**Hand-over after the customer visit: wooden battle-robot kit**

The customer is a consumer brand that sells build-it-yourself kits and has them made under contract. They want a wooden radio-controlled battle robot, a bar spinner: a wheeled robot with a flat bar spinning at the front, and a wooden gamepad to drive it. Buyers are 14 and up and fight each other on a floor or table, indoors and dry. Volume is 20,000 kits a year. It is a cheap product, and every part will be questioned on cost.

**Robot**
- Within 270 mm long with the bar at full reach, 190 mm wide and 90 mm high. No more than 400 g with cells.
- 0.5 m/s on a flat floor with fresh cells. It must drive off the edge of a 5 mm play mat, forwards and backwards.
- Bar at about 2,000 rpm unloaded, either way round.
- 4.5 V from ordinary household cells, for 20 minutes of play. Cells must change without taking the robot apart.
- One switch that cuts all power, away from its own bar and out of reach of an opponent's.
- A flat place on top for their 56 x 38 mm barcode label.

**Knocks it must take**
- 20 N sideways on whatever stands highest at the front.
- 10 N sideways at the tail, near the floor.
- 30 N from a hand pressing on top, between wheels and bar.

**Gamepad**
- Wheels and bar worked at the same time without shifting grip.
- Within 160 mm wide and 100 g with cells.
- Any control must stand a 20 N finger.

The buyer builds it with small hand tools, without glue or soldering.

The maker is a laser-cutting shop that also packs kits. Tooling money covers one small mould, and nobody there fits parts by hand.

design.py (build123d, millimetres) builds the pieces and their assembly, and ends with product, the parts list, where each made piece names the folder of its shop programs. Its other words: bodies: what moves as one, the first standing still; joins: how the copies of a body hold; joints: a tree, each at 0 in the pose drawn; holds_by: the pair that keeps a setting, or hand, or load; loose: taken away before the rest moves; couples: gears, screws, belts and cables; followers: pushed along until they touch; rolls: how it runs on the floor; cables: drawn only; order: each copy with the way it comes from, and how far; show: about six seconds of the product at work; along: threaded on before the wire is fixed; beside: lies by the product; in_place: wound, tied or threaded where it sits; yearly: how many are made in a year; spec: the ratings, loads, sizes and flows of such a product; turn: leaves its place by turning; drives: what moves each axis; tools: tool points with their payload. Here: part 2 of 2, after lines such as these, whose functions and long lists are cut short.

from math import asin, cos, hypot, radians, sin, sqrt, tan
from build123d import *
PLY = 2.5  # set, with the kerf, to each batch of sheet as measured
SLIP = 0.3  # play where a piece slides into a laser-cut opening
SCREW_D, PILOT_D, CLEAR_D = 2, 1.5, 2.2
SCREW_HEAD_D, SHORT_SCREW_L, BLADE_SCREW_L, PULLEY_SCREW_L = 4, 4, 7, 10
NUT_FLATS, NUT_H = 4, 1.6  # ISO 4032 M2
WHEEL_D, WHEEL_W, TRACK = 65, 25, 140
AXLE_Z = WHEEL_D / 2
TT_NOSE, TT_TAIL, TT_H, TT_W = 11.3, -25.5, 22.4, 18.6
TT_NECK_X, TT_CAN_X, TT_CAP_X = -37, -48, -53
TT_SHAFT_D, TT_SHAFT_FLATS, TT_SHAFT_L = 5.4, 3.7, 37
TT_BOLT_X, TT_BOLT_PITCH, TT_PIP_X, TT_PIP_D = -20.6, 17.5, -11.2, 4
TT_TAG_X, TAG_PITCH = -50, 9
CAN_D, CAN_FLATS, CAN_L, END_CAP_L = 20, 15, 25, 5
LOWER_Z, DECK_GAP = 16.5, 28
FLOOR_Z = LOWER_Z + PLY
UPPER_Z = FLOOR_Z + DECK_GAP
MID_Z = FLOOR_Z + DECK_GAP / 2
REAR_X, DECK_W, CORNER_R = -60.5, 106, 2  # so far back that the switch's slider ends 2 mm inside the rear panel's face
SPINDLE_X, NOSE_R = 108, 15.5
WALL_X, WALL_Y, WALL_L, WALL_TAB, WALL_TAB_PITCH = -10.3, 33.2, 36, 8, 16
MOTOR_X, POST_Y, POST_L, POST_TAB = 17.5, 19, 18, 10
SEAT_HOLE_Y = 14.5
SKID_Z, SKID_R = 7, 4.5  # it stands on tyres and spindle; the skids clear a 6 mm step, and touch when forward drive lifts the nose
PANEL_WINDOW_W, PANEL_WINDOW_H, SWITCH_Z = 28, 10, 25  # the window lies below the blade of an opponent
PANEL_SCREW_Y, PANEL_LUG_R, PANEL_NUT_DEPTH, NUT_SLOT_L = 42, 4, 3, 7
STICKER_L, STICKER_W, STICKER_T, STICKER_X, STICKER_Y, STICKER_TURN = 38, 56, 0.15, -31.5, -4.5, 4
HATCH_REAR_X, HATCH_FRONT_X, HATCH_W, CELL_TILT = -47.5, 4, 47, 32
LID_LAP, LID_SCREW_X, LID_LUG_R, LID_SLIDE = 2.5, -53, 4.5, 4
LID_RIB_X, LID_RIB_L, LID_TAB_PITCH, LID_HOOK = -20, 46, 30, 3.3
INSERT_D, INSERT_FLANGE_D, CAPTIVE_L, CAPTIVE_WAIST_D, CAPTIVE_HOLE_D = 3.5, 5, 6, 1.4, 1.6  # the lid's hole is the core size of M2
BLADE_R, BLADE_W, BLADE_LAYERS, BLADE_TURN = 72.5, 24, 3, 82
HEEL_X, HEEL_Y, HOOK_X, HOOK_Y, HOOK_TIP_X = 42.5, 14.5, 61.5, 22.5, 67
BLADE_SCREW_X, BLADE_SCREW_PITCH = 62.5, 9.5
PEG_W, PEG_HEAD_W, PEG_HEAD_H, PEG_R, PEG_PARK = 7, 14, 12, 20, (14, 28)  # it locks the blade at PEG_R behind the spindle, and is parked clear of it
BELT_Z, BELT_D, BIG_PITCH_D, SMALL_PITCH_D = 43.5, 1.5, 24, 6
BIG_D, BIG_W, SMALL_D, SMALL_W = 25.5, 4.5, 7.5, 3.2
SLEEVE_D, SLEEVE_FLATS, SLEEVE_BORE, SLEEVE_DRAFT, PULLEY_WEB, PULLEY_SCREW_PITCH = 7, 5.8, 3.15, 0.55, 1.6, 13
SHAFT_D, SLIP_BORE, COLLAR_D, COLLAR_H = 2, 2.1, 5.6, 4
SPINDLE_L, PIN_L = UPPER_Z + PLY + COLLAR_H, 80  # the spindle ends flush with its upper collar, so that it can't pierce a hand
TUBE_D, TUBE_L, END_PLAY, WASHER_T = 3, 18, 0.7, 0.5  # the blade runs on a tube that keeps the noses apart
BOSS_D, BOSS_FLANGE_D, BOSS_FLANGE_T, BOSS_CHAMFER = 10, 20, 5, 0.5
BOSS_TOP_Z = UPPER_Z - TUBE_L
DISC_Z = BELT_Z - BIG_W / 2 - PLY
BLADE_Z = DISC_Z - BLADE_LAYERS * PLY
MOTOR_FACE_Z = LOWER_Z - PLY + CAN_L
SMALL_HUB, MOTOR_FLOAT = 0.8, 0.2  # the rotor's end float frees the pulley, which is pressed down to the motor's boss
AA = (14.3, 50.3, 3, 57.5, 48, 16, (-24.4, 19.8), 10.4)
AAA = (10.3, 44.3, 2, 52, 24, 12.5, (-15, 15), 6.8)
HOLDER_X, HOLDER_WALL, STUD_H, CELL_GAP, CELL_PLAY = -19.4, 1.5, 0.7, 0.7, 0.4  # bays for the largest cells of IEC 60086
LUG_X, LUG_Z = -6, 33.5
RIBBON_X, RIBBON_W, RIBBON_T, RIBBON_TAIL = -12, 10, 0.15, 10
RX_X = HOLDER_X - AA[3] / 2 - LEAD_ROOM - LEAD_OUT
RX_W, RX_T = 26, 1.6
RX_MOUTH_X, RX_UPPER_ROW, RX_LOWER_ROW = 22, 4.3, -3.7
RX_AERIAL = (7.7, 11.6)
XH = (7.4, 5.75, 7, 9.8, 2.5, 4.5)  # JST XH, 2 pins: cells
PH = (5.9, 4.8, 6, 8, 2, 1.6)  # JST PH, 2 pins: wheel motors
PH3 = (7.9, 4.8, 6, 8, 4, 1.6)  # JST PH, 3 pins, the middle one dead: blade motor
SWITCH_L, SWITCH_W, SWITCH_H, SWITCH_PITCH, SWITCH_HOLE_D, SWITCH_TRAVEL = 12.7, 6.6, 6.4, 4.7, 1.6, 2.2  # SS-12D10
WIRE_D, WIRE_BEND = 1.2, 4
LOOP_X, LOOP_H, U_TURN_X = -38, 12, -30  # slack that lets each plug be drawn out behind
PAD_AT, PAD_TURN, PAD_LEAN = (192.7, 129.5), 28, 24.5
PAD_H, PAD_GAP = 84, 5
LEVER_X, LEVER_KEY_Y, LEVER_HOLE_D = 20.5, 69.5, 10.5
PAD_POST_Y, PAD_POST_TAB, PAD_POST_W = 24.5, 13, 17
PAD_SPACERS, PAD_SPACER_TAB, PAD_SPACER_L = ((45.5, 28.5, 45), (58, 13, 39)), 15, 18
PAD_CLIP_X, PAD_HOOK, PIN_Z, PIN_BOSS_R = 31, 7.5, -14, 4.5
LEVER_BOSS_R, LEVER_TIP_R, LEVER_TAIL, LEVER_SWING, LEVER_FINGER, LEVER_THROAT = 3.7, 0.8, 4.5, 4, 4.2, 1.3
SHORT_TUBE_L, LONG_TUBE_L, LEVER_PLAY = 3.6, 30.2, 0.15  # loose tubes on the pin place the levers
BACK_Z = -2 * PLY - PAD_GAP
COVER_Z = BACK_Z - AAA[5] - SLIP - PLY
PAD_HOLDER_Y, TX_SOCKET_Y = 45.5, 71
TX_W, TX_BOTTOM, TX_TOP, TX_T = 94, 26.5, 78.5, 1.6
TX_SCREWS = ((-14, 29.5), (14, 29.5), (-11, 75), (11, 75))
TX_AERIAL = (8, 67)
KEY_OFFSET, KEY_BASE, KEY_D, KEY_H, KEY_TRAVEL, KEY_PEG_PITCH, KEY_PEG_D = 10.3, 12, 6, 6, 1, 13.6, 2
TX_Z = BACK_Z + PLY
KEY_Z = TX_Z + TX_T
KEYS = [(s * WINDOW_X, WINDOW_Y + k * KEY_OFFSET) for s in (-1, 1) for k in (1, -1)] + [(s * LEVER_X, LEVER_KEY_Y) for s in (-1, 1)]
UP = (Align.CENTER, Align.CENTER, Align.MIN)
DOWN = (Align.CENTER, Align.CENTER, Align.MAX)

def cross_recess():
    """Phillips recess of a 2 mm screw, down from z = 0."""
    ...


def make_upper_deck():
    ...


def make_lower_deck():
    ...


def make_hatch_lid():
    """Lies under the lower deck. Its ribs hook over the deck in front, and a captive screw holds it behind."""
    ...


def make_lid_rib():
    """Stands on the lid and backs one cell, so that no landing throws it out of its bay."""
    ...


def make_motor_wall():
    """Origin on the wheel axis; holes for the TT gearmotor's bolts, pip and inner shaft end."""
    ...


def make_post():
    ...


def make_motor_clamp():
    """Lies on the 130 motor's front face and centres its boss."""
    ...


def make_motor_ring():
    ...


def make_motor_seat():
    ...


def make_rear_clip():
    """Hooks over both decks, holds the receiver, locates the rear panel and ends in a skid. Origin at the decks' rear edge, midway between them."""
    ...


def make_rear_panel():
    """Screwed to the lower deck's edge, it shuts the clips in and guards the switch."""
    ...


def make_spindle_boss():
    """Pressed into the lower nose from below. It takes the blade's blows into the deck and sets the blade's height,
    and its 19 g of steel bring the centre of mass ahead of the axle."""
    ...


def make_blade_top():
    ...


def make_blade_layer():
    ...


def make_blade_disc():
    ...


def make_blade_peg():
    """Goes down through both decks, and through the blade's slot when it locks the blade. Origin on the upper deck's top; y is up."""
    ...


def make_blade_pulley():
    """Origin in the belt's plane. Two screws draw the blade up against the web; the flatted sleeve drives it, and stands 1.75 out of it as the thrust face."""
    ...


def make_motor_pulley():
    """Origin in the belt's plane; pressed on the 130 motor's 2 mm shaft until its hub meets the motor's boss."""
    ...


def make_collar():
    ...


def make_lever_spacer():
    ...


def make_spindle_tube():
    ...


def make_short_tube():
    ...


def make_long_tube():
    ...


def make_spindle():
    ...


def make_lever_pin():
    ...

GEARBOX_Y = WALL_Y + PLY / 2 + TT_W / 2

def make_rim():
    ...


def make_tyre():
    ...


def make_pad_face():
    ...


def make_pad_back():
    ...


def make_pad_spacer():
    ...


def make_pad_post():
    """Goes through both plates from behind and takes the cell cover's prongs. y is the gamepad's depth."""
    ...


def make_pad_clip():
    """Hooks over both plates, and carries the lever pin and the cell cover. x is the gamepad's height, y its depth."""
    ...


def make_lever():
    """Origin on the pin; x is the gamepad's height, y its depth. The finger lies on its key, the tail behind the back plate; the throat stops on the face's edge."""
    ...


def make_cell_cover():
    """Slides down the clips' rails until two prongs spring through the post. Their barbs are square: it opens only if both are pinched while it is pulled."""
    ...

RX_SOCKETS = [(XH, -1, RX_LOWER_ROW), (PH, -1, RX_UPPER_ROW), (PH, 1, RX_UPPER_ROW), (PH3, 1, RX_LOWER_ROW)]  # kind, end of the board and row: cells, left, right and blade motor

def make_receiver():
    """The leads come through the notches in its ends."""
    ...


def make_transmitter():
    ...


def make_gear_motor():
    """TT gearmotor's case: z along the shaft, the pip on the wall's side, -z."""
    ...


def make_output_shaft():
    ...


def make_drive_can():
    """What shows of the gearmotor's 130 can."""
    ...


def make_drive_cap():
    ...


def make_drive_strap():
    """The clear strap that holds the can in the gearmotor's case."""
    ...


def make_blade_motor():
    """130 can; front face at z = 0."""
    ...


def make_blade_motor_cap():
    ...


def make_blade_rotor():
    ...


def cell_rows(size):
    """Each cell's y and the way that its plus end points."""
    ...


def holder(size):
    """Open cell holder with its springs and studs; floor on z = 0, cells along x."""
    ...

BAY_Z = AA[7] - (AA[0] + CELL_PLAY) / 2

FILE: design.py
def make_cell_holder():
    with BuildPart() as tray:
        add(holder(AA))
        with Locations((RIBBON_X, 0, BAY_Z)):
            Box(RIBBON_W + 1, AA[4] - 2 * HOLDER_WALL, AA[5], align=UP, mode=Mode.SUBTRACT)
        with Locations(*[(LUG_X - HOLDER_X, -AA[4] / 2, UPPER_Z - LUG_Z + s * XH[4] / 2) for s in (-1, 1)]):
            Box(2, 2, 1.5, align=(Align.CENTER, Align.MAX, Align.CENTER))
    return tray.part


def make_cell_ribbon():
    """Fast to the holder at one end, it lies behind the cells; a pull on its tail lifts them out."""
    inside = AA[4] - 2 * HOLDER_WALL
    with BuildPart() as ribbon:
        with Locations((RIBBON_X, inside / 2, BAY_Z)):
            Box(RIBBON_W, inside, RIBBON_T, align=(Align.CENTER, Align.MAX, Align.MIN))
            Box(RIBBON_W, RIBBON_T, AA[5] + RIBBON_TAIL - BAY_Z, align=(Align.CENTER, Align.MAX, Align.MIN))
    return ribbon.part


def make_pad_cell_holder():
    with BuildPart() as tray:
        add(holder(AAA))
        with Locations((0, -AAA[4] / 2, 3)), GridLocations(2 * XH[4], 0, 2, 1):
            Box(1.5, 1.5, 2, align=(Align.CENTER, Align.MAX, Align.CENTER))
    return tray.part


def cell(size, nub_d):
    d, length = size[:2]
    with BuildPart() as body:
        Cylinder(d / 2, length - 1.2, align=UP)
        chamfer(body.edges().filter_by(GeomType.CIRCLE), 0.4)
        Cylinder(nub_d / 2, length, align=UP)
    return body.part


def make_cell():
    return cell(AA, 5.1)


def make_pad_cell():
    return cell(AAA, 3.7)


def make_belt():
    """As stretched; origin on the motor's axis."""
    span, small, big = SPINDLE_X - MOTOR_X, SMALL_PITCH_D / 2, BIG_PITCH_D / 2
    spread = asin((big - small) / span)
    a, b = (-small * sin(spread), small * cos(spread)), (span - big * sin(spread), big * cos(spread))
    with BuildPart() as belt:
        with BuildLine() as path:
            run = Line(a, b)
            ThreePointArc(b, (span + big, 0), (b[0], -b[1]))
            Line((b[0], -b[1]), (a[0], -a[1]))
            ThreePointArc((a[0], -a[1]), (-small, 0), a)
        with BuildSketch(Plane(run @ 0, z_dir=run % 0)):
            Circle(BELT_D / 2)
        sweep(path=path.wire())
    return belt.part


def make_key_base():
    """Conductive silicone key: base, pegs and skirt."""
    with BuildPart() as base:
        with BuildSketch():
            RectangleRounded(KEY_BASE, KEY_BASE, 0.6, rotation=45)
        extrude(amount=1)
        with Locations((0, 0, 1)):
            Cone(4.7, KEY_D / 2 + 0.5, 1.8, align=UP)
        Cone(4.4, KEY_D / 2 + 0.05, 2.4, align=UP, mode=Mode.SUBTRACT)
        Hole(KEY_D / 2 + 0.05)
        with GridLocations(KEY_PEG_PITCH, 0, 2, 1):
            Cylinder(KEY_PEG_D / 2, TX_T - 0.1, align=DOWN)
    return base.part


def make_key_top():
    """Its plunger."""
    with BuildPart() as top:
        with Locations((0, 0, KEY_TRAVEL)):
            Cylinder(KEY_D / 2, KEY_H - KEY_TRAVEL, align=UP)
        fillet(top.edges().group_by(Axis.Z)[-1], 0.5)
    return top.part


def socket(kind, side_entry):
    """Its plug comes down z; the slot in its wall keys the plug. A side-entry socket lies on its -y face."""
    length, width, depth, _, _, legs = kind
    with BuildPart() as housing:
        Box(length, width, depth, align=UP)
        with Locations((0, 0, 2)):
            Box(length - 1.5, width - 1.5, depth, align=UP, mode=Mode.SUBTRACT)
            Box(1.5, width, depth, align=(Align.CENTER, Align.MIN, Align.MIN), mode=Mode.SUBTRACT)
        if side_entry:
            with Locations((0, -width / 2, 0)), GridLocations(length - 0.8, 0, 2, 1):
                Box(0.8, width * 0.7, legs, align=(Align.CENTER, Align.MIN, Align.MAX))
    return housing.part


def make_socket():
    return socket(XH, False)


def make_cell_socket():
    return socket(XH, True)


def make_drive_socket():
    return socket(PH, True)


def make_blade_socket():
    return socket(PH3, True)


def plug(kind):
    """As mated."""
    length, width, depth, mated = kind[:4]
    with BuildPart() as housing:
        with Locations((0, 0, 2)):
            Box(length - 1.5 + 0.04, width - 1.5 + 0.04, mated - 2, align=UP)
            Box(1.3, width / 2, depth - 2, align=(Align.CENTER, Align.MIN, Align.MIN))
        with Locations((0, 0, mated)):
            Box(length - 0.1, width - 1, 0.8, align=DOWN)
    return housing.part


def make_plug():
    return plug(XH)


def make_drive_plug():
    return plug(PH)


def make_blade_plug():
    return plug(PH3)


def make_switch():
    with BuildPart() as switch:
        Box(SWITCH_L, SWITCH_W, SWITCH_H, align=UP)
        with Locations((0, 0, 2)):
            Box(7 + SWITCH_TRAVEL, 4.6, 3, align=UP, mode=Mode.SUBTRACT)
            Box(4 + SWITCH_TRAVEL, 3.6, SWITCH_H, align=UP, mode=Mode.SUBTRACT)
    return switch.part


def make_switch_slider():
    with BuildPart() as slider:
        with Locations((0, 0, 2.05)):
            Box(7, 4.5, 2.9, align=UP)
            Box(3.8, 3.4, SWITCH_H + 1, align=UP)
    return slider.part


def make_sticker():
    with BuildPart() as sticker:
        with BuildSketch():
            RectangleRounded(STICKER_L, STICKER_W, 2.5)
        extrude(amount=STICKER_T)
    return sticker.part


def make_blade_screw():
    with BuildPart() as screw:
        with BuildSketch(Plane.XZ):
            Polygon((0, 0), (0, -BLADE_SCREW_L), (SCREW_D / 2 - 0.35, -BLADE_SCREW_L), (SCREW_D / 2, 0.35 - BLADE_SCREW_L), (SCREW_D / 2, -1), (SCREW_HEAD_D / 2, 0), align=None)
        revolve(axis=Axis.Z)
        add(cross_recess(), mode=Mode.SUBTRACT)
    return screw.part


def pan_screw(d, length, head_d, head_h, point):
    with BuildPart() as screw:
        Cylinder(head_d / 2, head_h, align=UP)
        fillet(screw.edges().group_by(Axis.Z)[-1], head_h / 2)
        with BuildSketch(Plane.XZ):
            Polygon((0, 0), (0, -length), (max(d / 2 - point, 0.2), -length), (d / 2, point - length), (d / 2, 0), align=None)
        revolve(axis=Axis.Z)
        with Locations((0, 0, head_h)):
            add(scale(cross_recess(), d / 2, mode=Mode.PRIVATE), mode=Mode.SUBTRACT)
    return screw.part


def make_seat_screw():
    return pan_screw(2, 10, 4, 1.6, 0.25)


def make_panel_screw():
    return pan_screw(2, 8, 4, 1.6, 0.25)


def make_transmitter_screw():
    return pan_screw(2, 6, 4, 1.6, 0.25)


def make_short_screw():
    return pan_screw(SCREW_D, SHORT_SCREW_L, 3.5, 1.4, 0.35)


def make_pulley_screw():
    return pan_screw(SCREW_D, PULLEY_SCREW_L, 3.5, 1.4, 0.35)


def make_lid_screw():
    """Captive: its thread is wound through the lid once, and its waist then turns free there."""
    with BuildPart() as screw:
        add(pan_screw(2, CAPTIVE_L, 4, 1.6, 0.25))
        with BuildSketch():
            Circle(SCREW_D)
            Circle(CAPTIVE_WAIST_D / 2, mode=Mode.SUBTRACT)
        extrude(amount=-PLY - SLIP, mode=Mode.SUBTRACT)
    return screw.part


def make_lid_insert():
    with BuildPart() as insert:
        Cylinder(INSERT_FLANGE_D / 2, WASHER_T, align=UP)
        Cylinder(INSERT_D / 2, PLY, align=DOWN)
        chamfer(insert.edges().group_by(Axis.Z)[0], 0.3)
        Hole(SCREW_D / 2)
    return insert.part


def make_bolt():
    return pan_screw(3, 25, 5.6, 2.4, 0.35)


def hex_nut(d, flats, height):
    with BuildPart() as nut:
        with BuildSketch():
            RegularPolygon(flats / 2, 6, major_radius=False)
            Circle(d / 2, mode=Mode.SUBTRACT)
        extrude(amount=height)
    return nut.part


def make_nut():
    return hex_nut(3, 5.5, 2.4)


def make_small_nut():
    return hex_nut(2, NUT_FLATS, NUT_H)


def washer(bore, diameter):
    with BuildPart() as ring:
        Cylinder(diameter / 2, WASHER_T, align=UP)
        Hole(bore / 2)
    return ring.part


def make_thrust_washer():
    return washer(3.2, 7)


def make_bolt_washer():
    return washer(3.2, 7)


# ---------------------------------------------------------------- places
def upright(x, y, z):
    """A plate that stands along the vehicle, its middle at y."""
    return Location((x, y + PLY / 2, z), (90, 0, 0))


def on_edge(x, y=0, z=0):
    """A plate that stands across the vehicle or the gamepad's top edge, its middle at x."""
    return Plane((x - PLY / 2, y, z), x_dir=(0, 1, 0), z_dir=(1, 0, 0)).location


def along_pin(x):
    return Location((x, PAD_H, PIN_Z), (0, 90, 0))


def socket_place(kind, end, row):
    """On the receiver, its mouth at the notch."""
    return RECEIVER * Plane((end * (RX_MOUTH_X - kind[2]), row, RX_T + kind[1] / 2), x_dir=(0, end, 0), z_dir=(end, 0, 0)).location


def cell_places(size):
    start = size[3] / 2 - HOLDER_WALL - STUD_H - size[1]
    return [Location((way * start, y, size[7]), (0, 90 * way, 0)) for y, way in cell_rows(size)]


SIDES = (1, -1)  # left, right
DRIVES = [Location((0, s * GEARBOX_Y, AXLE_Z), (-90 * s, 0, 0)) for s in SIDES]
WHEELS = [Location((0, s * TRACK / 2, AXLE_Z), (-90 * s, 0, 180)) for s in SIDES]
BOLTS = [drive * Location((TT_BOLT_X, s * TT_BOLT_PITCH / 2, 0)) for drive in DRIVES for s in SIDES]
BLADE = Location((SPINDLE_X, 0, 0), (0, 0, BLADE_TURN))
HOLDER = Location((HOLDER_X, 0, UPPER_Z), (180, 0, 0))
PANEL = Plane((REAR_X, 0, MID_Z), x_dir=(0, 1, 0), z_dir=(1, 0, 0)).location
PANEL_SCREWS = [PANEL * Location((s * PANEL_SCREW_Y, -(DECK_GAP + PLY) / 2, 0)) for s in SIDES]
RECEIVER = Plane((RX_X, 0, MID_Z), x_dir=(0, -1, 0), z_dir=(-1, 0, 0)).location
SWITCH = RECEIVER * Location((0, SWITCH_Z - MID_Z, RX_T))
CELL_SOCKET, *DRIVE_SOCKETS, BLADE_SOCKET = [socket_place(*row) for row in RX_SOCKETS]
PAD = Location((*PAD_AT, -BACK_Z * sin(radians(PAD_LEAN))), (0, 0, PAD_TURN)) * Location((0, 0, 0), (90 - PAD_LEAN, 0, 0))
PAD_HOLDER = PAD * Location((0, PAD_HOLDER_Y, BACK_Z), (180, 0, 0))
PAD_SOCKET = PAD * Location((0, TX_SOCKET_Y, TX_Z), (180, 0, 0))
PIN_COLLARS = [-PAD_CLIP_X - PLY / 2 - COLLAR_H, PAD_CLIP_X + PLY / 2]
LEVER_SPACERS = [s * LEVER_X + d for s in (-1, 1) for d in (-PLY / 2 - LEVER_PLAY - COLLAR_H, PLY / 2 + LEVER_PLAY)]
SHORT_TUBES = [LEVER_SPACERS[0] - SHORT_TUBE_L, LEVER_SPACERS[-1] + COLLAR_H]

if __name__ == "__main__":
    upper_deck, lower_deck, motor_wall, post = make_upper_deck(), make_lower_deck(), make_motor_wall(), make_post()
    motor_clamp, motor_ring, motor_seat = make_motor_clamp(), make_motor_ring(), make_motor_seat()
    rear_clip, rear_panel, sticker = make_rear_clip(), make_rear_panel(), make_sticker()
    hatch_lid, lid_rib, lid_screw, lid_insert = make_hatch_lid(), make_lid_rib(), make_lid_screw(), make_lid_insert()
    spindle_boss, spindle_tube, pulley_screw = make_spindle_boss(), make_spindle_tube(), make_pulley_screw()
    blade_top, blade_layer, blade_disc = make_blade_top(), make_blade_layer(), make_blade_disc()
    blade_pulley, motor_pulley, belt, collar = make_blade_pulley(), make_motor_pulley(), make_belt(), make_collar()
    spindle, lever_pin, blade_peg = make_spindle(), make_lever_pin(), make_blade_peg()
    rim, tyre, drive_strap = make_rim(), make_tyre(), make_drive_strap()
    gear_motor, output_shaft, drive_can, drive_cap = make_gear_motor(), make_output_shaft(), make_drive_can(), make_drive_cap()
    blade_motor, blade_motor_cap, blade_rotor = make_blade_motor(), make_blade_motor_cap(), make_blade_rotor()
    receiver, transmitter, switch, switch_slider = make_receiver(), make_transmitter(), make_switch(), make_switch_slider()
    pad_socket, cell_socket, drive_socket, blade_socket = make_socket(), make_cell_socket(), make_drive_socket(), make_blade_socket()
    cell_plug, drive_plug, blade_plug = make_plug(), make_drive_plug(), make_blade_plug()
    cell_holder, cell_ribbon, pad_cell_holder, aa_cell, pad_cell = make_cell_holder(), make_cell_ribbon(), make_pad_cell_holder(), make_cell(), make_pad_cell()
    lever_spacer, short_tube, long_tube = make_lever_spacer(), make_short_tube(), make_long_tube()
    pad_face, pad_back, pad_spacer, pad_post = make_pad_face(), make_pad_back(), make_pad_spacer(), make_pad_post()
    pad_clip, lever, cell_cover, key_base, key_top = make_pad_clip(), make_lever(), make_cell_cover(), make_key_base(), make_key_top()
    blade_screw, seat_screw, panel_screw, short_screw = make_blade_screw(), make_seat_screw(), make_panel_screw(), make_short_screw()
    transmitter_screw = make_transmitter_screw()
    bolt, nut, small_nut, bolt_washer, thrust_washer = make_bolt(), make_nut(), make_small_nut(), make_bolt_washer(), make_thrust_washer()
    assembly = Compound(children=[
        Location((0, 0, LOWER_Z)) * lower_deck,  # Lower deck-1
        Location((0, 0, UPPER_Z)) * upper_deck,  # Upper deck-1
        *[upright(0, s * WALL_Y, AXLE_Z) * motor_wall for s in SIDES],  # Motor wall
        *[upright(MOTOR_X, s * POST_Y, MID_Z) * post for s in SIDES],  # Post
        *[upright(REAR_X, s * WALL_Y, MID_Z) * rear_clip for s in SIDES],  # Rear clip
        PANEL * Location((0, 0, -PLY)) * rear_panel,  # Rear panel-1
        *[place * Location((0, 0, -PLY), (180, 0, 0)) * panel_screw for place in PANEL_SCREWS],  # Panel screw
        *[place * Location((0, 0, PANEL_NUT_DEPTH), (0, 0, 90)) * small_nut for place in PANEL_SCREWS],  # Panel nut
        Location((STICKER_X, STICKER_Y, UPPER_Z + PLY), (0, 0, STICKER_TURN)) * sticker,  # Sticker-1
        *[place * gear_motor for place in DRIVES],  # Gear motor
        *[place * drive_can for place in DRIVES],  # Drive can
        *[place * drive_cap for place in DRIVES],  # Drive cap
        *[place * drive_strap for place in DRIVES],  # Drive strap
        *[place * output_shaft for place in DRIVES],  # Output shaft
        *[place * Location((0, 0, TT_W / 2)) * bolt for place in BOLTS],  # Bolt
        *[place * Location((0, 0, -TT_W / 2 - PLY - WASHER_T)) * bolt_washer for place in BOLTS],  # Bolt washer
        *[place * Location((0, 0, -TT_W / 2 - PLY - WASHER_T), (180, 0, 0)) * nut for place in BOLTS],  # Nut
        *[place * rim for place in WHEELS],  # Rim
        *[place * tyre for place in WHEELS],  # Tyre
        Location((MOTOR_X, 0, LOWER_Z - PLY)) * motor_ring,  # Motor ring-1
        Location((MOTOR_X, 0, LOWER_Z - 2 * PLY)) * motor_seat,  # Motor seat-1
        *[Location((MOTOR_X, s * SEAT_HOLE_Y, FLOOR_Z)) * seat_screw for s in SIDES],  # Seat screw
        *[Location((MOTOR_X, s * SEAT_HOLE_Y, LOWER_Z - 2 * PLY), (180, 0, 0)) * small_nut for s in SIDES],  # Seat nut
        Location((MOTOR_X, 0, MOTOR_FACE_Z)) * motor_clamp,  # Motor clamp-1
        Location((MOTOR_X, 0, MOTOR_FACE_Z)) * blade_motor,  # Blade motor-1
        Location((MOTOR_X, 0, MOTOR_FACE_Z)) * blade_motor_cap,  # Blade motor cap-1
        Location((MOTOR_X, 0, MOTOR_FACE_Z)) * blade_rotor,  # Blade rotor-1
        Location((MOTOR_X, 0, BELT_Z)) * motor_pulley,  # Motor pulley-1
        Location((MOTOR_X, 0, BELT_Z)) * belt,  # Belt-1
        Location((SPINDLE_X, 0, 0)) * spindle,  # Spindle-1
        Location((SPINDLE_X, 0, LOWER_Z)) * spindle_boss,  # Spindle boss-1
        Location((SPINDLE_X, 0, BOSS_TOP_Z)) * spindle_tube,  # Spindle tube-1
        Location((SPINDLE_X, 0, LOWER_Z - BOSS_FLANGE_T - COLLAR_H)) * collar,  # Collar-1
        Location((SPINDLE_X, 0, UPPER_Z + PLY)) * collar,  # Collar-2
        Location((MOTOR_X, 0, BELT_Z + SMALL_W / 2 + SMALL_HUB)) * collar,  # Collar-3
        Location((SPINDLE_X, 0, BOSS_TOP_Z)) * thrust_washer,  # Thrust washer-1
        *[BLADE * Location((0, 0, BLADE_Z + k * PLY)) * blade_layer for k in range(BLADE_LAYERS - 1)],  # Blade layer
        BLADE * Location((0, 0, DISC_Z - PLY)) * blade_top,  # Blade top-1
        BLADE * Location((0, 0, DISC_Z)) * blade_disc,  # Blade disc-1
        on_edge(*PEG_PARK, UPPER_Z + PLY) * blade_peg,  # Blade peg-1
        BLADE * Location((0, 0, BELT_Z)) * blade_pulley,  # Blade pulley-1
        *[BLADE * Location((a * BLADE_SCREW_X, b * BLADE_SCREW_PITCH / 2, DISC_Z)) * blade_screw for a in SIDES for b in SIDES],  # Blade screw
        *[BLADE * Location((s * PULLEY_SCREW_PITCH / 2, 0, BELT_Z - BIG_W / 2 + PULLEY_WEB)) * pulley_screw for s in SIDES],  # Pulley screw
        HOLDER * cell_holder,  # Cell holder-1
        HOLDER * cell_ribbon,  # Cell ribbon-1
        *[HOLDER * place * aa_cell for place in cell_places(AA)],  # Cell
        *[HOLDER * Location((x, 0, HOLDER_WALL)) * short_screw for x in AA[6]],  # Holder screw
        Location((0, 0, LOWER_Z - PLY)) * hatch_lid,  # Hatch lid-1
        *[upright(LID_RIB_X, y, LOWER_Z) * lid_rib for y, _ in cell_rows(AA)],  # Lid rib
        Location((LID_SCREW_X, 0, FLOOR_Z)) * lid_insert,  # Lid insert-1
        Location((LID_SCREW_X, 0, LOWER_Z - PLY), (180, 0, 0)) * lid_screw,  # Lid screw-1
        RECEIVER * receiver,  # Receiver-1
        SWITCH * switch,  # Switch-1
        SWITCH * Location((-SWITCH_TRAVEL / 2, 0, 0)) * switch_slider,  # Switch slider-1
        CELL_SOCKET * cell_socket,  # Cell socket-1
        *[place * drive_socket for place in DRIVE_SOCKETS],  # Drive socket
        BLADE_SOCKET * blade_socket,  # Blade socket-1
        PAD_SOCKET * pad_socket,  # Socket-1
        *[place * cell_plug for place in (CELL_SOCKET, PAD_SOCKET)],  # Plug
        *[place * drive_plug for place in DRIVE_SOCKETS],  # Drive plug
        BLADE_SOCKET * blade_plug,  # Blade plug-1
        PAD * Location((0, 0, -PLY)) * pad_face,  # Pad face-1
        PAD * Location((0, 0, BACK_Z)) * pad_back,  # Pad back-1
        *[PAD * Location((s * x, y, BACK_Z / 2), (0, 0, s * turn)) * upright(0, 0, 0) * pad_spacer for x, y, turn in PAD_SPACERS for s in SIDES],  # Pad spacer
        PAD * upright(0, PAD_POST_Y, 0) * pad_post,  # Pad post-1
        *[PAD * on_edge(s * PAD_CLIP_X) * pad_clip for s in (-1, 1)],  # Pad clip
        *[PAD * on_edge(s * LEVER_X, PAD_H, PIN_Z) * lever for s in (-1, 1)],  # Lever
        PAD * along_pin(-PIN_L / 2) * lever_pin,  # Lever pin-1
        *[PAD * along_pin(x) * collar for x in PIN_COLLARS],  # Pin collar
        *[PAD * along_pin(x) * lever_spacer for x in LEVER_SPACERS],  # Lever spacer
        *[PAD * along_pin(x) * short_tube for x in SHORT_TUBES],  # Short tube
        PAD * along_pin(-LONG_TUBE_L / 2) * long_tube,  # Long tube-1
        PAD * Location((0, 0, COVER_Z)) * cell_cover,  # Cell cover-1
        PAD * Location((0, 0, TX_Z)) * transmitter,  # Transmitter-1
        *[PAD * Location((x, y, KEY_Z)) * transmitter_screw for x, y in TX_SCREWS],  # Transmitter screw
        *[PAD * Location((x, y, BACK_Z), (180, 0, 0)) * small_nut for x, y in TX_SCREWS],  # Transmitter nut
        *[PAD * Location((x, y, KEY_Z)) * key_base for x, y in KEYS],  # Key base
        *[PAD * Location((x, y, KEY_Z)) * key_top for x, y in KEYS],  # Key top
        PAD_HOLDER * pad_cell_holder,  # Pad cell holder-1
        *[PAD_HOLDER * place * pad_cell for place in cell_places(AAA)],  # Pad cell
        *[PAD_HOLDER * Location((x, 0, HOLDER_WALL)) * short_screw for x in AAA[6]],  # Pad holder screw
    ])

# ---------------------------------------------------------------- product
def at(place, x=0, y=0, z=0):
    return [round(v, 3) for v in (place * Location((x, y, z))).position]


def way(place, x=0, y=0, z=0):
    return [round(v, 5) for v in (place * Location((x, y, z))).position - place.position]


def copies(name, count, first=1):
    return [f"{name}-{k}" for k in range(first, first + count)]


def wire(colour, body, *points, d=WIRE_D):
    return {"d": d, "finish": f"{colour} plastic", "through": [[body, list(p), list(direction)] for p, direction in points]}


def through_notch(place, kind, pin):
    """From a plug on the receiver, round the board's edge and forward; pin 1 is the upper wire."""
    x, y, z = at(place, z=kind[3])
    side = 1 if y > 0 else -1
    return [((x, y, z + pin * kind[4] / 2), (0, side, 0)), ((x + WIRE_BEND, y + side * WIRE_BEND, z + pin * kind[4] / 2), (1, 0, 0))]


def service_loop(y, z, nest):
    """A bight in the lane between cell holder and wall; the two wires of a pair lie one inside the other."""
    radius = WIRE_BEND + WIRE_D
    foot, crown, middle, rise = radius - nest, radius + nest, LOOP_X + 2 * radius, z + LOOP_H + nest
    return [((LOOP_X, y, z + nest), (1, 0, 0)), ((middle - crown, y, z + radius), (0, 0, 1)), ((middle - crown, y, rise - crown), (0, 0, 1)), ((middle, y, rise), (1, 0, 0)),
            ((middle + crown, y, rise - crown), (0, 0, -1)), ((middle + crown, y, z + radius), (0, 0, -1)), ((middle + crown + foot, y, z + nest), (1, 0, 0))]


LANE_Y = AA[4] / 2 + 1


def cell_lead(colour, pin):
    return wire(colour, "chassis", *through_notch(CELL_SOCKET, XH, pin), *service_loop(LANE_Y, MID_Z + RX_LOWER_ROW, pin * WIRE_D * 0.7),
                ((LUG_X - 1, LANE_Y, LUG_Z + pin * XH[4] / 2), (1, 0, 0)))


def drive_lead(colour, side, pin):
    start = through_notch(DRIVE_SOCKETS[side < 0], PH, pin)
    _, y, z = start[-1][0]
    tag_y, tag_z = side * (GEARBOX_Y - CAN_FLATS / 2 - 0.9), AXLE_Z + pin * TAG_PITCH / 2
    out_y, back_y = y - side * 1.4, tag_y - side
    turn_x = U_TURN_X - hypot(back_y - out_y, tag_z - z) / 2
    return wire(colour, "chassis", *start, ((turn_x, out_y, z), (1, 0, 0)), ((U_TURN_X, (out_y + back_y) / 2, (z + tag_z) / 2), (0, back_y - out_y, tag_z - z)),
                ((turn_x, back_y, tag_z), (-1, 0, 0)), ((TT_NECK_X - 2, back_y, tag_z), (-1, 0, 0)), ((TT_TAG_X + 0.75, tag_y, tag_z), (-1, 0, 0)))


def blade_lead(colour, pin):
    tag_x, tag_y, z = MOTOR_X - CAN_FLATS / 2 - 1.2, pin * TAG_PITCH / 2, FLOOR_Z + 6 + pin * WIRE_D * 0.7
    return wire(colour, "chassis", *through_notch(BLADE_SOCKET, PH3, pin), *service_loop(-LANE_Y, MID_Z + RX_LOWER_ROW, pin * WIRE_D * 0.7),
                ((-TT_SHAFT_D, -LANE_Y, z), (1, 0, 0)), ((tag_x - WIRE_BEND, -LANE_Y, z), (1, 0, 0)), ((tag_x, WIRE_BEND - LANE_Y, z), (0, 1, 0)),
                ((tag_x, tag_y - WIRE_BEND, z), (0, 1, 0)), ((tag_x, tag_y, z - WIRE_BEND), (0, 0, -1)), ((tag_x, tag_y, MOTOR_FACE_Z - CAN_L + 3.75), (0, 0, -1)))


def pad_lead(colour, pin):
    down, top = way(PAD, 0, -1, 0), TX_Z - XH[3]
    return wire(colour, "gamepad", (at(PAD_SOCKET, pin * XH[4] / 2, 0, XH[3]), way(PAD, 0, 0, -1)), (at(PAD, pin * 1.5, TX_SOCKET_Y - 4.2, top - 4.2), down),
                (at(PAD, pin * XH[4], PAD_HOLDER_Y + AAA[4] / 2 + 1.5, BACK_Z - 3), way(PAD, 0, -1, 1)))


PLYWOOD = ["Lower deck", "Upper deck", "Motor wall", "Post", "Motor clamp", "Motor ring", "Motor seat", "Rear clip", "Rear panel", "Hatch lid", "Lid rib",
           "Blade top", "Blade layer", "Blade disc", "Blade peg", "Pad face", "Pad back", "Pad spacer", "Pad post", "Pad clip", "Lever", "Cell cover"]
GEARMOTOR, MOTOR = "DC gear motor TT 48:1, 3-6 V, 185 rpm and 1.2 A stalled at 4.5 V", "130 DC motor 3-6 V, 8000 rpm, 1.2 A stalled, 13 mm shaft"
KEY, SLIDE_SWITCH = "conductive silicone key 12 x 12 x 6, 3.5 N", "slide switch SS-12D10 G3, 3 A"
WHEEL, CELL_BOX = "toy wheel 65 x 25 with rubber tyre, for a TT shaft", "open battery holder 3 x AA with springs, lugs and pull ribbon"
KEY_NAMES = ["left forward", "left back", "right forward", "right back", "blade clockwise", "blade anticlockwise"]
DRIVE_PARTS = [[f"{name}-{k}" for name in ("Gear motor", "Drive can", "Drive cap", "Drive strap", "Output shaft")] for k in (1, 2)]
RECEIVER_SOCKETS = ["Cell socket-1", *copies("Drive socket", 2), "Blade socket-1"]
ON_THE_PIN = ["Pad clip-1", "Short tube-1", "Lever spacer-1", "Lever-1", "Lever spacer-2", "Long tube-1", "Lever spacer-3", "Lever-2", "Lever spacer-4", "Short tube-2", "Pad clip-2"]
GAMEPAD = ["Pad back-1", "Pad face-1", *copies("Pad spacer", 4), "Pad post-1", *copies("Pad clip", 2), "Transmitter-1", "Cell cover-1",
           *copies("Transmitter screw", 4), *copies("Key base", 6), "Pad cell holder-1", *copies("Pad cell", 2), *copies("Pad holder screw", 2)]
PIN_PARTS = ["Lever pin-1", *copies("Pin collar", 2), *copies("Lever spacer", 4), *copies("Short tube", 2), "Long tube-1"]
FRONT, BEHIND, TOP, RIGHT, LEFT = way(PAD, z=1), way(PAD, z=-1), way(PAD, y=1), way(PAD, x=1), way(PAD, x=-1)
ABOVE, BELOW, ASTERN = [0, 0, 1], [0, 0, -1], [-1, 0, 0]
SHOW_RUN = 150


def blunt_screw(kind, length, head):
    """Threaded to its end, so that it bites through the whole sheet and leaves no point outside."""
    return {"bought": f"{kind} tapping screw {SCREW_D} x {length}, blunt end", "material": "cold-heading steel C10C", "finish": "nickel", "grams": 0.15,
            "threads": [{"male": True, "d": SCREW_D, "pitch": -0.6, "from": [0, 0, -head], "to": [0, 0, -length]}]}


def put(names, source, travel):
    return {"put": [names] if isinstance(names, str) else names, "from": source, "travel": travel}


def plug_in(names, side):
    """With the rear panel off: offered from behind into the receiver's notch, and pushed sideways into its socket."""
    return {"put": names, "path": [[0, side * XH[2] * 0.8, 0], [-20, 0, 0]]}


product = {
    "name": "Plywood radio-controlled bar spinner kit",
    "yearly": 20000,
    "pieces": {
        **{name: {"folder": name.lower().replace(" ", "_"), "material": "plywood", "finish": "maple"} for name in PLYWOOD},
        "Blade pulley": {"folder": "blade_pulley", "material": "acetal (POM)", "finish": "white plastic"},
        "Spindle boss": {"folder": "spindle_boss", "material": "free-cutting steel 11SMnPb30", "finish": "zinc steel"},
        **{name: {"folder": name.lower().replace(" ", "_"), "material": "spring steel", "finish": "nickel"} for name in ("Spindle", "Lever pin")},  # music wire
        "Receiver": {"folder": "receiver", "material": "FR4", "finish": "#35a872 plastic"},
        "Transmitter": {"folder": "transmitter", "material": "FR4", "finish": "#35a872 plastic"},
        "Rim": {"bought": WHEEL, "material": "ABS", "finish": "#f0cd32 plastic", "grams": 11.5},
        "Tyre": {"bought": WHEEL, "material": "rubber NR", "finish": "black rubber", "grams": 17},
        "Motor pulley": {"bought": "model pulley 6 mm for a 2 mm shaft", "material": "PP", "finish": "white plastic", "grams": 0.1},
        **{name: {"bought": "model axle stop 5.6 x 4, push fit on 2 mm", "material": "PP", "finish": "#f9a04a plastic", "grams": 0.08} for name in ("Collar", "Pin collar")},
        "Lever spacer": {"bought": "model axle spacer 5.6 x 4, bore 2.1", "material": "PP", "finish": "#f9a04a plastic", "grams": 0.08},
        "Short tube": {"bought": f"PE tube 3 x 2.1, cut to {SHORT_TUBE_L}", "material": "HDPE", "finish": "white plastic", "grams": 0.01},
        "Long tube": {"bought": f"PE tube 3 x 2.1, cut to {LONG_TUBE_L}", "material": "HDPE", "finish": "white plastic", "grams": 0.1},
        "Spindle tube": {"bought": f"brass spacer tube 3 x 2.1 x {TUBE_L}", "material": "brass C260", "finish": "brass", "grams": 0.55},
        "Gear motor": {"bought": GEARMOTOR, "material": "ABS", "finish": "#e8c21e plastic", "grams": 14},
        "Drive can": {"bought": GEARMOTOR, "material": "steel DC01", "finish": "zinc steel", "grams": 11},
        "Drive cap": {"bought": GEARMOTOR, "material": "PA6", "finish": "#77776a plastic", "grams": 3},
        "Drive strap": {"bought": GEARMOTOR, "material": "PVC", "finish": "clear", "grams": 0.3},
        "Output shaft": {"bought": GEARMOTOR, "material": "acetal (POM)", "finish": "white plastic", "grams": 2},
        "Blade motor": {"bought": MOTOR, "material": "steel DC01", "finish": "zinc steel", "grams": 10},
        "Blade motor cap": {"bought": MOTOR, "material": "PA6", "finish": "black plastic", "grams": 2},
        "Blade rotor": {"bought": MOTOR, "material": "stainless steel 420", "finish": "steel", "grams": 5},
        "Belt": {"bought": "round rubber belt, 1.5 cord, 66 mm ring, fitted 8% stretched", "material": "rubber NBR", "finish": "black rubber", "grams": 0.5},
        "Cell holder": {"bought": CELL_BOX, "material": "PP", "finish": "black plastic", "grams": 12},
        "Cell ribbon": {"bought": CELL_BOX, "material": "fabric", "finish": "red plastic", "grams": 0.1},
        "Pad cell holder": {"bought": "open battery holder 2 x AAA with springs and lugs", "material": "PP", "finish": "black plastic", "grams": 5},
        "Cell": {"bought": "CELL AA", "grams": 23},
        "Pad cell": {"bought": "CELL AAA", "grams": 11.5},
        "Key base": {"bought": KEY, "material": "silicone", "finish": "#b4c4b4 plastic", "grams": 0.2},
        "Key top": {"bought": KEY, "material": "silicone", "finish": "#aab4b4 plastic", "grams": 0.1},
        "Switch": {"bought": SLIDE_SWITCH, "material": "steel DC01", "finish": "nickel", "grams": 1.2},
        "Switch slider": {"bought": SLIDE_SWITCH, "material": "acetal (POM)", "finish": "black plastic", "grams": 0.3},
        "Socket": {"bought": "JST B2B-XH-A socket, 3 A", "material": "PA6", "finish": "white plastic", "grams": 0.3},
        "Cell socket": {"bought": "JST S2B-XH-A socket, 3 A", "material": "PA6", "finish": "white plastic", "grams": 0.3},
        "Drive socket": {"bought": "JST S2B-PH-K socket, 2 A", "material": "PA6", "finish": "white plastic", "grams": 0.15},
        "Blade socket": {"bought": "JST S3B-PH-K socket, 2 A", "material": "PA6", "finish": "white plastic", "grams": 0.2},
        "Plug": {"bought": "JST XHP-2 plug, 3 A", "material": "PA6", "finish": "white plastic", "grams": 0.2},
        "Drive plug": {"bought": "JST PHR-2 plug, 2 A", "material": "PA6", "finish": "white plastic", "grams": 0.1},
        "Blade plug": {"bought": "JST PHR-3 plug, 2 A", "material": "PA6", "finish": "white plastic", "grams": 0.12},
        "Sticker": {"bought": "self-adhesive paper label 56 x 38", "material": "card", "finish": "#6690dc plastic", "grams": 0.2},
        "Thrust washer": {"bought": "NYLON M3"},
        # The machine screws are ordered with a nylon locking patch, DIN 267-28
        "Bolt": {"bought": "ISO7045 M3x25"},
        "Seat screw": {"bought": "ISO7045 M2x10"},
        "Panel screw": {"bought": "ISO7045 M2x8"},
        "Transmitter screw": {"bought": "ISO7045 M2x6"},
        "Bolt washer": {"bought": "ISO7089 M3"},
        "Nut": {"bought": "ISO4032 M3"},
        **{name: {"bought": "ISO4032 M2"} for name in ("Seat nut", "Panel nut", "Transmitter nut")},
        "Lid screw": {"bought": f"captive pan-head screw M2 x {CAPTIVE_L}", "material": "cold-heading steel C10C", "finish": "nickel", "grams": 0.2,
                      "threads": [{"male": True, "d": SCREW_D, "pitch": 0.4, "from": [0, 0, -PLY - SLIP], "to": [0, 0, -CAPTIVE_L]}]},
        "Lid insert": {"bought": "flanged knurled press-in insert M2 x 3", "material": "brass C360", "finish": "brass", "grams": 0.2,
                       "threads": [{"male": False, "d": SCREW_D, "pitch": 0.4, "from": [0, 0, WASHER_T], "to": [0, 0, -PLY]}]},
        "Pulley screw": blunt_screw("PB pan-head", PULLEY_SCREW_L, 0),
        "Blade screw": blunt_screw("KB countersunk", BLADE_SCREW_L, 1),
        **{name: blunt_screw("PB pan-head", SHORT_SCREW_L, 0) for name in ("Holder screw", "Pad holder screw")},
    },
    "bodies": {
        "chassis": ["Lower deck-1"],
        "left wheel": ["Output shaft-1", "Rim-1", "Tyre-1"],
        "right wheel": ["Output shaft-2", "Rim-2", "Tyre-2"],
        "blade": ["Blade pulley-1", "Blade disc-1", "Blade top-1", *copies("Blade layer", 2), *copies("Blade screw", 4), *copies("Pulley screw", 2)],
        "blade rotor": ["Blade rotor-1", "Motor pulley-1", "Collar-3"],
        "slider": ["Switch slider-1"],
        "gamepad": [*GAMEPAD, *PIN_PARTS, *copies("Transmitter nut", 4), "Socket-1", "Plug-2"],
        "left lever": ["Lever-1"],
        "right lever": ["Lever-2"],
        **{f"{name} key": [top] for name, top in zip(KEY_NAMES, copies("Key top", 6))},
    },

    "joins": [
        *[[a, b, "press"] for a in (*copies("Motor wall", 2), *copies("Post", 2), *copies("Rear clip", 2), "Blade peg-1") for b in ("Lower deck-1", "Upper deck-1")],
        *[[a, "Lower deck-1", "press"] for a in ("Spindle boss-1", "Lid insert-1")],
        *[["Motor clamp-1", b, "press"] for b in copies("Post", 2)],
        *[[a, b, "press"] for a in ("Rear panel-1", "Receiver-1") for b in copies("Rear clip", 2)],
        *[[a, "Hatch lid-1", "press"] for a in copies("Lid rib", 3)],
        *[[a, "Spindle-1", "press"] for a in ("Upper deck-1", *copies("Collar", 2))],
        *[[a, "Blade rotor-1", "press"] for a in ("Motor pulley-1", "Collar-3")],
        *[[a, "Blade pulley-1", "press"] for a in ("Blade disc-1", "Blade top-1", "Blade layer-2")],
        # The tyre comes stretched over the rim's flange, and drives by friction: its beads are 2.5% under size
        *[[f"Rim-{k}", f"{name}-{k}", how] for k in (1, 2) for name, how in (("Output shaft", "press"), ("Tyre", "snap"))],
        *[[a, "Cell holder-1", "snap"] for a in copies("Cell", 3)],
        *[[a, "Receiver-1", "solder"] for a in (*RECEIVER_SOCKETS, "Switch-1")],
        # Plugs are held by the contacts' friction and a detent
        *[[a, b, "press"] for a, b in zip(("Plug-1", *copies("Drive plug", 2), "Blade plug-1", "Plug-2"), (*RECEIVER_SOCKETS, "Socket-1"))],
        ["Sticker-1", "Upper deck-1", "glue"],
        *[[a, b, "press"] for a in (*copies("Pad spacer", 4), "Pad post-1", *copies("Pad clip", 2)) for b in ("Pad back-1", "Pad face-1")],
        *[[a, "Lever pin-1", "press"] for a in copies("Pin collar", 2)],
        *[[a, "Transmitter-1", "press"] for a in copies("Key base", 6)],
        *[[a, "Pad cell holder-1", "snap"] for a in copies("Pad cell", 2)],
        ["Socket-1", "Transmitter-1", "solder"],
        ["Cell cover-1", "Pad post-1", "snap"],
    ],
    "joints": [
        {"name": "left wheel", "type": "hinge", "on": "chassis", "moves": "left wheel", "at": [0, TRACK / 2, AXLE_Z], "axis": [0, 1, 0]},
        {"name": "right wheel", "type": "hinge", "on": "chassis", "moves": "right wheel", "at": [0, -TRACK / 2, AXLE_Z], "axis": [0, 1, 0]},
        {"name": "blade", "type": "hinge", "on": "chassis", "moves": "blade", "at": [SPINDLE_X, 0, DISC_Z], "axis": ABOVE},
        {"name": "blade rotor", "type": "hinge", "on": "chassis", "moves": "blade rotor", "at": [MOTOR_X, 0, MOTOR_FACE_Z], "axis": ABOVE},
        {"name": "gamepad", "type": "slide", "on": "chassis", "moves": "gamepad", "at": at(PAD), "axis": [-1, 0, 0], "range": [0, SHOW_RUN], "loose": True},
        # On as drawn, off at the far end
        {"name": "power", "type": "slide", "on": "chassis", "moves": "slider", "at": at(SWITCH, z=3), "axis": [0, -1, 0], "range": [0, SWITCH_TRAVEL], "holds_by": ["Switch-1", "Switch slider-1"]},
        # A finger works each lever until its key meets the board, with 0.3 mm more to the stop; the key's skirt returns it
        *[{"name": f"{side} lever", "type": "hinge", "on": "gamepad", "moves": f"{side} lever", "at": at(PAD, s * LEVER_X, PAD_H, PIN_Z), "axis": RIGHT, "range": [0, LEVER_SWING], "holds_by": "hand"}
          for side, s in (("left", -1), ("right", 1))],
        *[{"name": f"{name} key", "type": "slide", "on": "gamepad", "moves": f"{name} key", "at": at(PAD, x, y, KEY_Z + 2), "axis": BEHIND, "range": [0, KEY_TRAVEL], "holds_by": [f"Key base-{k}", f"Key top-{k}"]}
          for k, (name, (x, y)) in enumerate(zip(KEY_NAMES, KEYS), 1)],
    ],
    "couples": [{"follows": "blade rotor", "drive": "blade", "between": ["Motor pulley-1", "Blade pulley-1"], "belt": "Belt-1"}],
    "followers": [{"joint": f"{KEY_NAMES[3 + k]} key", "between": [f"Key top-{4 + k}", f"Lever-{k}"], "toward": -1} for k in (1, 2)],
    "rolls": {"along": [1, 0, 0], "wheels": [["left wheel", "Tyre-1"], ["right wheel", "Tyre-2"]]},
    "drives": [  # at 4.5 V; the gearmotors stall at 0.08 N m on 6 V
        {"joint": "left wheel", "by": ["Gear motor-1", "Output shaft-1"], "rated": 0.02, "peak": 0.06, "speed": 1100},
        {"joint": "right wheel", "by": ["Gear motor-2", "Output shaft-2"], "rated": 0.02, "peak": 0.06, "speed": 1100},
        {"joint": "blade", "by": ["Blade motor-1", "Blade rotor-1"], "rated": 0.004, "peak": 0.016, "speed": 12000},
    ],
    "tools": [{"on": "Blade top-1", "at": at(BLADE, HOOK_TIP_X, HOOK_Y, DISC_Z), "payload_kg": 0}],
    # Rails: 4.5 V from three AA cells (red and black, XH plug, 3 A): 1.4 A with all motors at their rated load, 2.6 A with all three stalled on fresh cells (4.8 V behind 0.4 ohm).
    #        It passes a 1.5 A resettable fuse, a MOSFET that blocks reversed cells, and the 3 A slide switch, which stops everything;
    #        2.8 V, 25 mA for controller, radio and the drivers' logic, from a regulator behind a diode and 560 uF. Half-used cells (3.75 V behind 0.7 ohm) keep it over the radio's 2.2 V
    #        with all three motors starting; the controller brakes before it reverses, and throttles the bridges when the motors' rail sags to 2.6 V;
    #        3 V, 25 mA from two AAA cells in the gamepad (red and black, XH plug), through a 0.2 A resettable fuse and a MOSFET that blocks reversed cells.
    # Motors, 1.2 A each when stalled at 4.5 V, each on a 1.8 A bridge driver with interlock and brake, through a 0.5 A resettable fuse that trips on a lasting stall:
    #        left on U4 and right on U5 (yellow and green, two-pin PH plugs, 2 A), blade on U6 (brown and black, three-pin PH plug, 2 A).
    # Six keys: inputs of the transmitter's controller, by its tracks.  White wires: 2.4 GHz aerials.  No encoders or sensors.
    "cables": [
        cell_lead("red", 1), cell_lead("black", -1),
        *[drive_lead(colour, side, pin) for side in SIDES for colour, pin in (("yellow", 1), ("green", -1))],
        blade_lead("#4a2c1a", 1), blade_lead("black", -1),
        wire("white", "chassis", (at(RECEIVER, *RX_AERIAL, RX_T), ASTERN), (at(RECEIVER, RX_AERIAL[0], RX_AERIAL[1], RX_T + 3), ASTERN),
             *[(at(RECEIVER, RX_AERIAL[0] - run, RX_AERIAL[1], RX_T + 6), (0, 1, 0)) for run in (3, 26)], d=0.8),
        pad_lead("red", 1), pad_lead("black", -1),
        wire("white", "gamepad", (at(PAD, *TX_AERIAL, KEY_Z), FRONT), *[(at(PAD, TX_AERIAL[0], TX_AERIAL[1] - run, KEY_Z + 2.7), way(PAD, y=-1)) for run in (2.7, 29.5)], d=0.8),
    ],
    "order": [
        {"put": ["Lower deck-1"]},
        put("Spindle boss-1", BELOW, 15), put("Lid insert-1", ABOVE, 6),
        put("Motor ring-1", BELOW, 10), put("Motor seat-1", BELOW, 10), put(copies("Seat screw", 2), ABOVE, 12), put(copies("Seat nut", 2), BELOW, 6),
        put(["Blade motor-1", "Blade motor cap-1", "Blade rotor-1"], ABOVE, 15),
        {"group": "motor bridge", "steps": [{"put": ["Motor clamp-1"]}, put("Post-1", [0, 1, 0], 10), put("Post-2", [0, -1, 0], 10)]},
        put("@motor bridge", ABOVE, 40),
        *[step for k, s in zip((1, 2), SIDES) for step in (
            {"group": f"drive {k}", "steps": [{"put": [f"Motor wall-{k}"]}, put(DRIVE_PARTS[k - 1], [0, s, 0], 15), put(copies("Bolt", 2, 2 * k - 1), [0, s, 0], 30),
                                              put(copies("Bolt washer", 2, 2 * k - 1), [0, -s, 0], 12), put(copies("Nut", 2, 2 * k - 1), [0, -s, 0], 12)]},
            put(f"@drive {k}", ABOVE, 40))],
        # From here on each piece on the spindle stops on the one below, down to the lower collar
        {"group": "spindle", "steps": [{"put": ["Spindle-1"]}, put("Collar-1", BELOW, 15)]},
        put("@spindle", BELOW, 70), put("Spindle tube-1", ABOVE, 55), put("Thrust washer-1", ABOVE, 55),
        {"group": "blade", "steps": [{"put": ["Blade layer-1"]}, put("Blade layer-2", ABOVE, 10), put("Blade top-1", ABOVE, 10), put(copies("Blade screw", 4), ABOVE, 12),
                                     put("Blade disc-1", ABOVE, 10), put("Blade pulley-1", ABOVE, 15), put(copies("Pulley screw", 2), ABOVE, 15)]},
        put("@blade", ABOVE, 55), put("Motor pulley-1", ABOVE, 15), put("Collar-3", ABOVE, 10),
        {"put": ["Belt-1"], "in_place": "wound"},  # a closed ring, dropped over the spindle and stretched over both flanges
        {"group": "upper deck", "steps": [{"put": ["Upper deck-1"]}, put(["Cell holder-1", "Cell ribbon-1"], BELOW, 10), put(copies("Holder screw", 2), BELOW, 22), put("Sticker-1", ABOVE, 5)]},
        put("@upper deck", ABOVE, 55), put("Collar-2", ABOVE, 35),
        {"group": "receiver", "steps": [{"put": ["Receiver-1"]}, put(RECEIVER_SOCKETS, ASTERN, 10), put(["Switch-1", "Switch slider-1"], ASTERN, 10),
                                        put("Rear clip-1", [0, 1, 0], 10), put("Rear clip-2", [0, -1, 0], 10)]},
        put("@receiver", ASTERN, 20), plug_in(["Plug-1", "Drive plug-1"], 1), plug_in(["Blade plug-1", "Drive plug-2"], -1),
        put("Rear panel-1", ASTERN, 10), *[step for k in (1, 2) for step in (put(f"Panel nut-{k}", BELOW, 6), put(f"Panel screw-{k}", ASTERN, 12))],
        *[put([f"Rim-{k}", f"Tyre-{k}"], [0, s, 0], 15) for k, s in zip((1, 2), SIDES)],
        {**put(copies("Cell", 3), [-cos(radians(CELL_TILT)), 0, -sin(radians(CELL_TILT))], 70),
         "turn": {"at": [HOLDER_X + AA[1] / 2, 0, UPPER_Z - AA[7] - AA[0] / 4], "axis": [0, -1, 0], "angle": CELL_TILT}},
        {"group": "lid", "steps": [{"put": ["Hatch lid-1"]}, put(copies("Lid rib", 3), ABOVE, 10)]},
        {"put": ["@lid"], "path": [[-LID_SLIDE, 0, 0], [0, 0, -20]]}, put("Lid screw-1", BELOW, 10), put("Blade peg-1", ABOVE, 45),
        {"group": "levers", "steps": [{"put": ["Lever pin-1"]}, put("Pin collar-1", LEFT, 10), *[put(name, RIGHT, PIN_L) for name in ON_THE_PIN]]},
        {"group": "transmitter", "steps": [{"put": ["Transmitter-1"]}, put("Socket-1", BEHIND, 10), *[put([f"Key base-{k}", f"Key top-{k}"], FRONT, 8) for k in range(1, 7)]]},
        {"group": "gamepad", "steps": [
            {"put": ["Pad back-1"]}, put("Pad cell holder-1", BEHIND, 10), put(copies("Pad holder screw", 2), BEHIND, 18),
            put("@transmitter", FRONT, 12), put(copies("Transmitter screw", 4), FRONT, 10), put(copies("Transmitter nut", 4), BEHIND, 16), put("Plug-2", BEHIND, 15),
            put(copies("Pad spacer", 4), FRONT, 12), put("Pad face-1", FRONT, 10), put("Pad post-1", BEHIND, 25),
            put("@levers", TOP, 25), put("Pin collar-2", RIGHT, 10), put(copies("Pad cell", 2), BEHIND, 20), put("Cell cover-1", TOP, 75)]},
        put("@gamepad", ABOVE, 20),
    ],
    "beside": GAMEPAD,
    "show": [
        {"move": {"right lever": LEVER_SWING}, "seconds": 0.4},
        {"move": {"blade": 1080}, "seconds": 1.6, "steady": True},
        {"move": {"left forward key": KEY_TRAVEL, "right forward key": KEY_TRAVEL, "blade": 1170}, "seconds": 0.15, "steady": True},
        {"move": {"roll": SHOW_RUN, "gamepad": SHOW_RUN, "blade": 2340}, "seconds": 1.8, "steady": True},
        {"move": {"left forward key": 0, "right forward key": 0, "left back key": KEY_TRAVEL, "right back key": KEY_TRAVEL, "blade": 2430}, "seconds": 0.15, "steady": True},
        {"move": {"roll": 0, "gamepad": 0, "blade": 3600}, "seconds": 1.8, "steady": True},
        {"move": {"right lever": 0, "left back key": 0, "right back key": 0}, "seconds": 0.4},
    ],
    "spec": {
        "grams": 314,  # estimated: the vehicle with its cells; the gamepad by it weighs about 80 g
        "volts": 4.5,
        "loads": [  # knocks of a fight, and a finger on a lever
            {"on": "Spindle-1", "newtons": 20, "way": [0, 1, 0], "at": [SPINDLE_X, 0, SPINDLE_L]},
            {"on": "Rear clip-1", "newtons": 10, "way": [0, 1, 0], "at": [REAR_X + SKID_R, WALL_Y, SKID_Z + 1]},
            {"on": "Upper deck-1", "newtons": 30, "way": BELOW, "at": [SPINDLE_X / 2, 0, UPPER_Z + PLY]},
            {"joint": "right lever", "newtons": 20},
        ],
    },
}
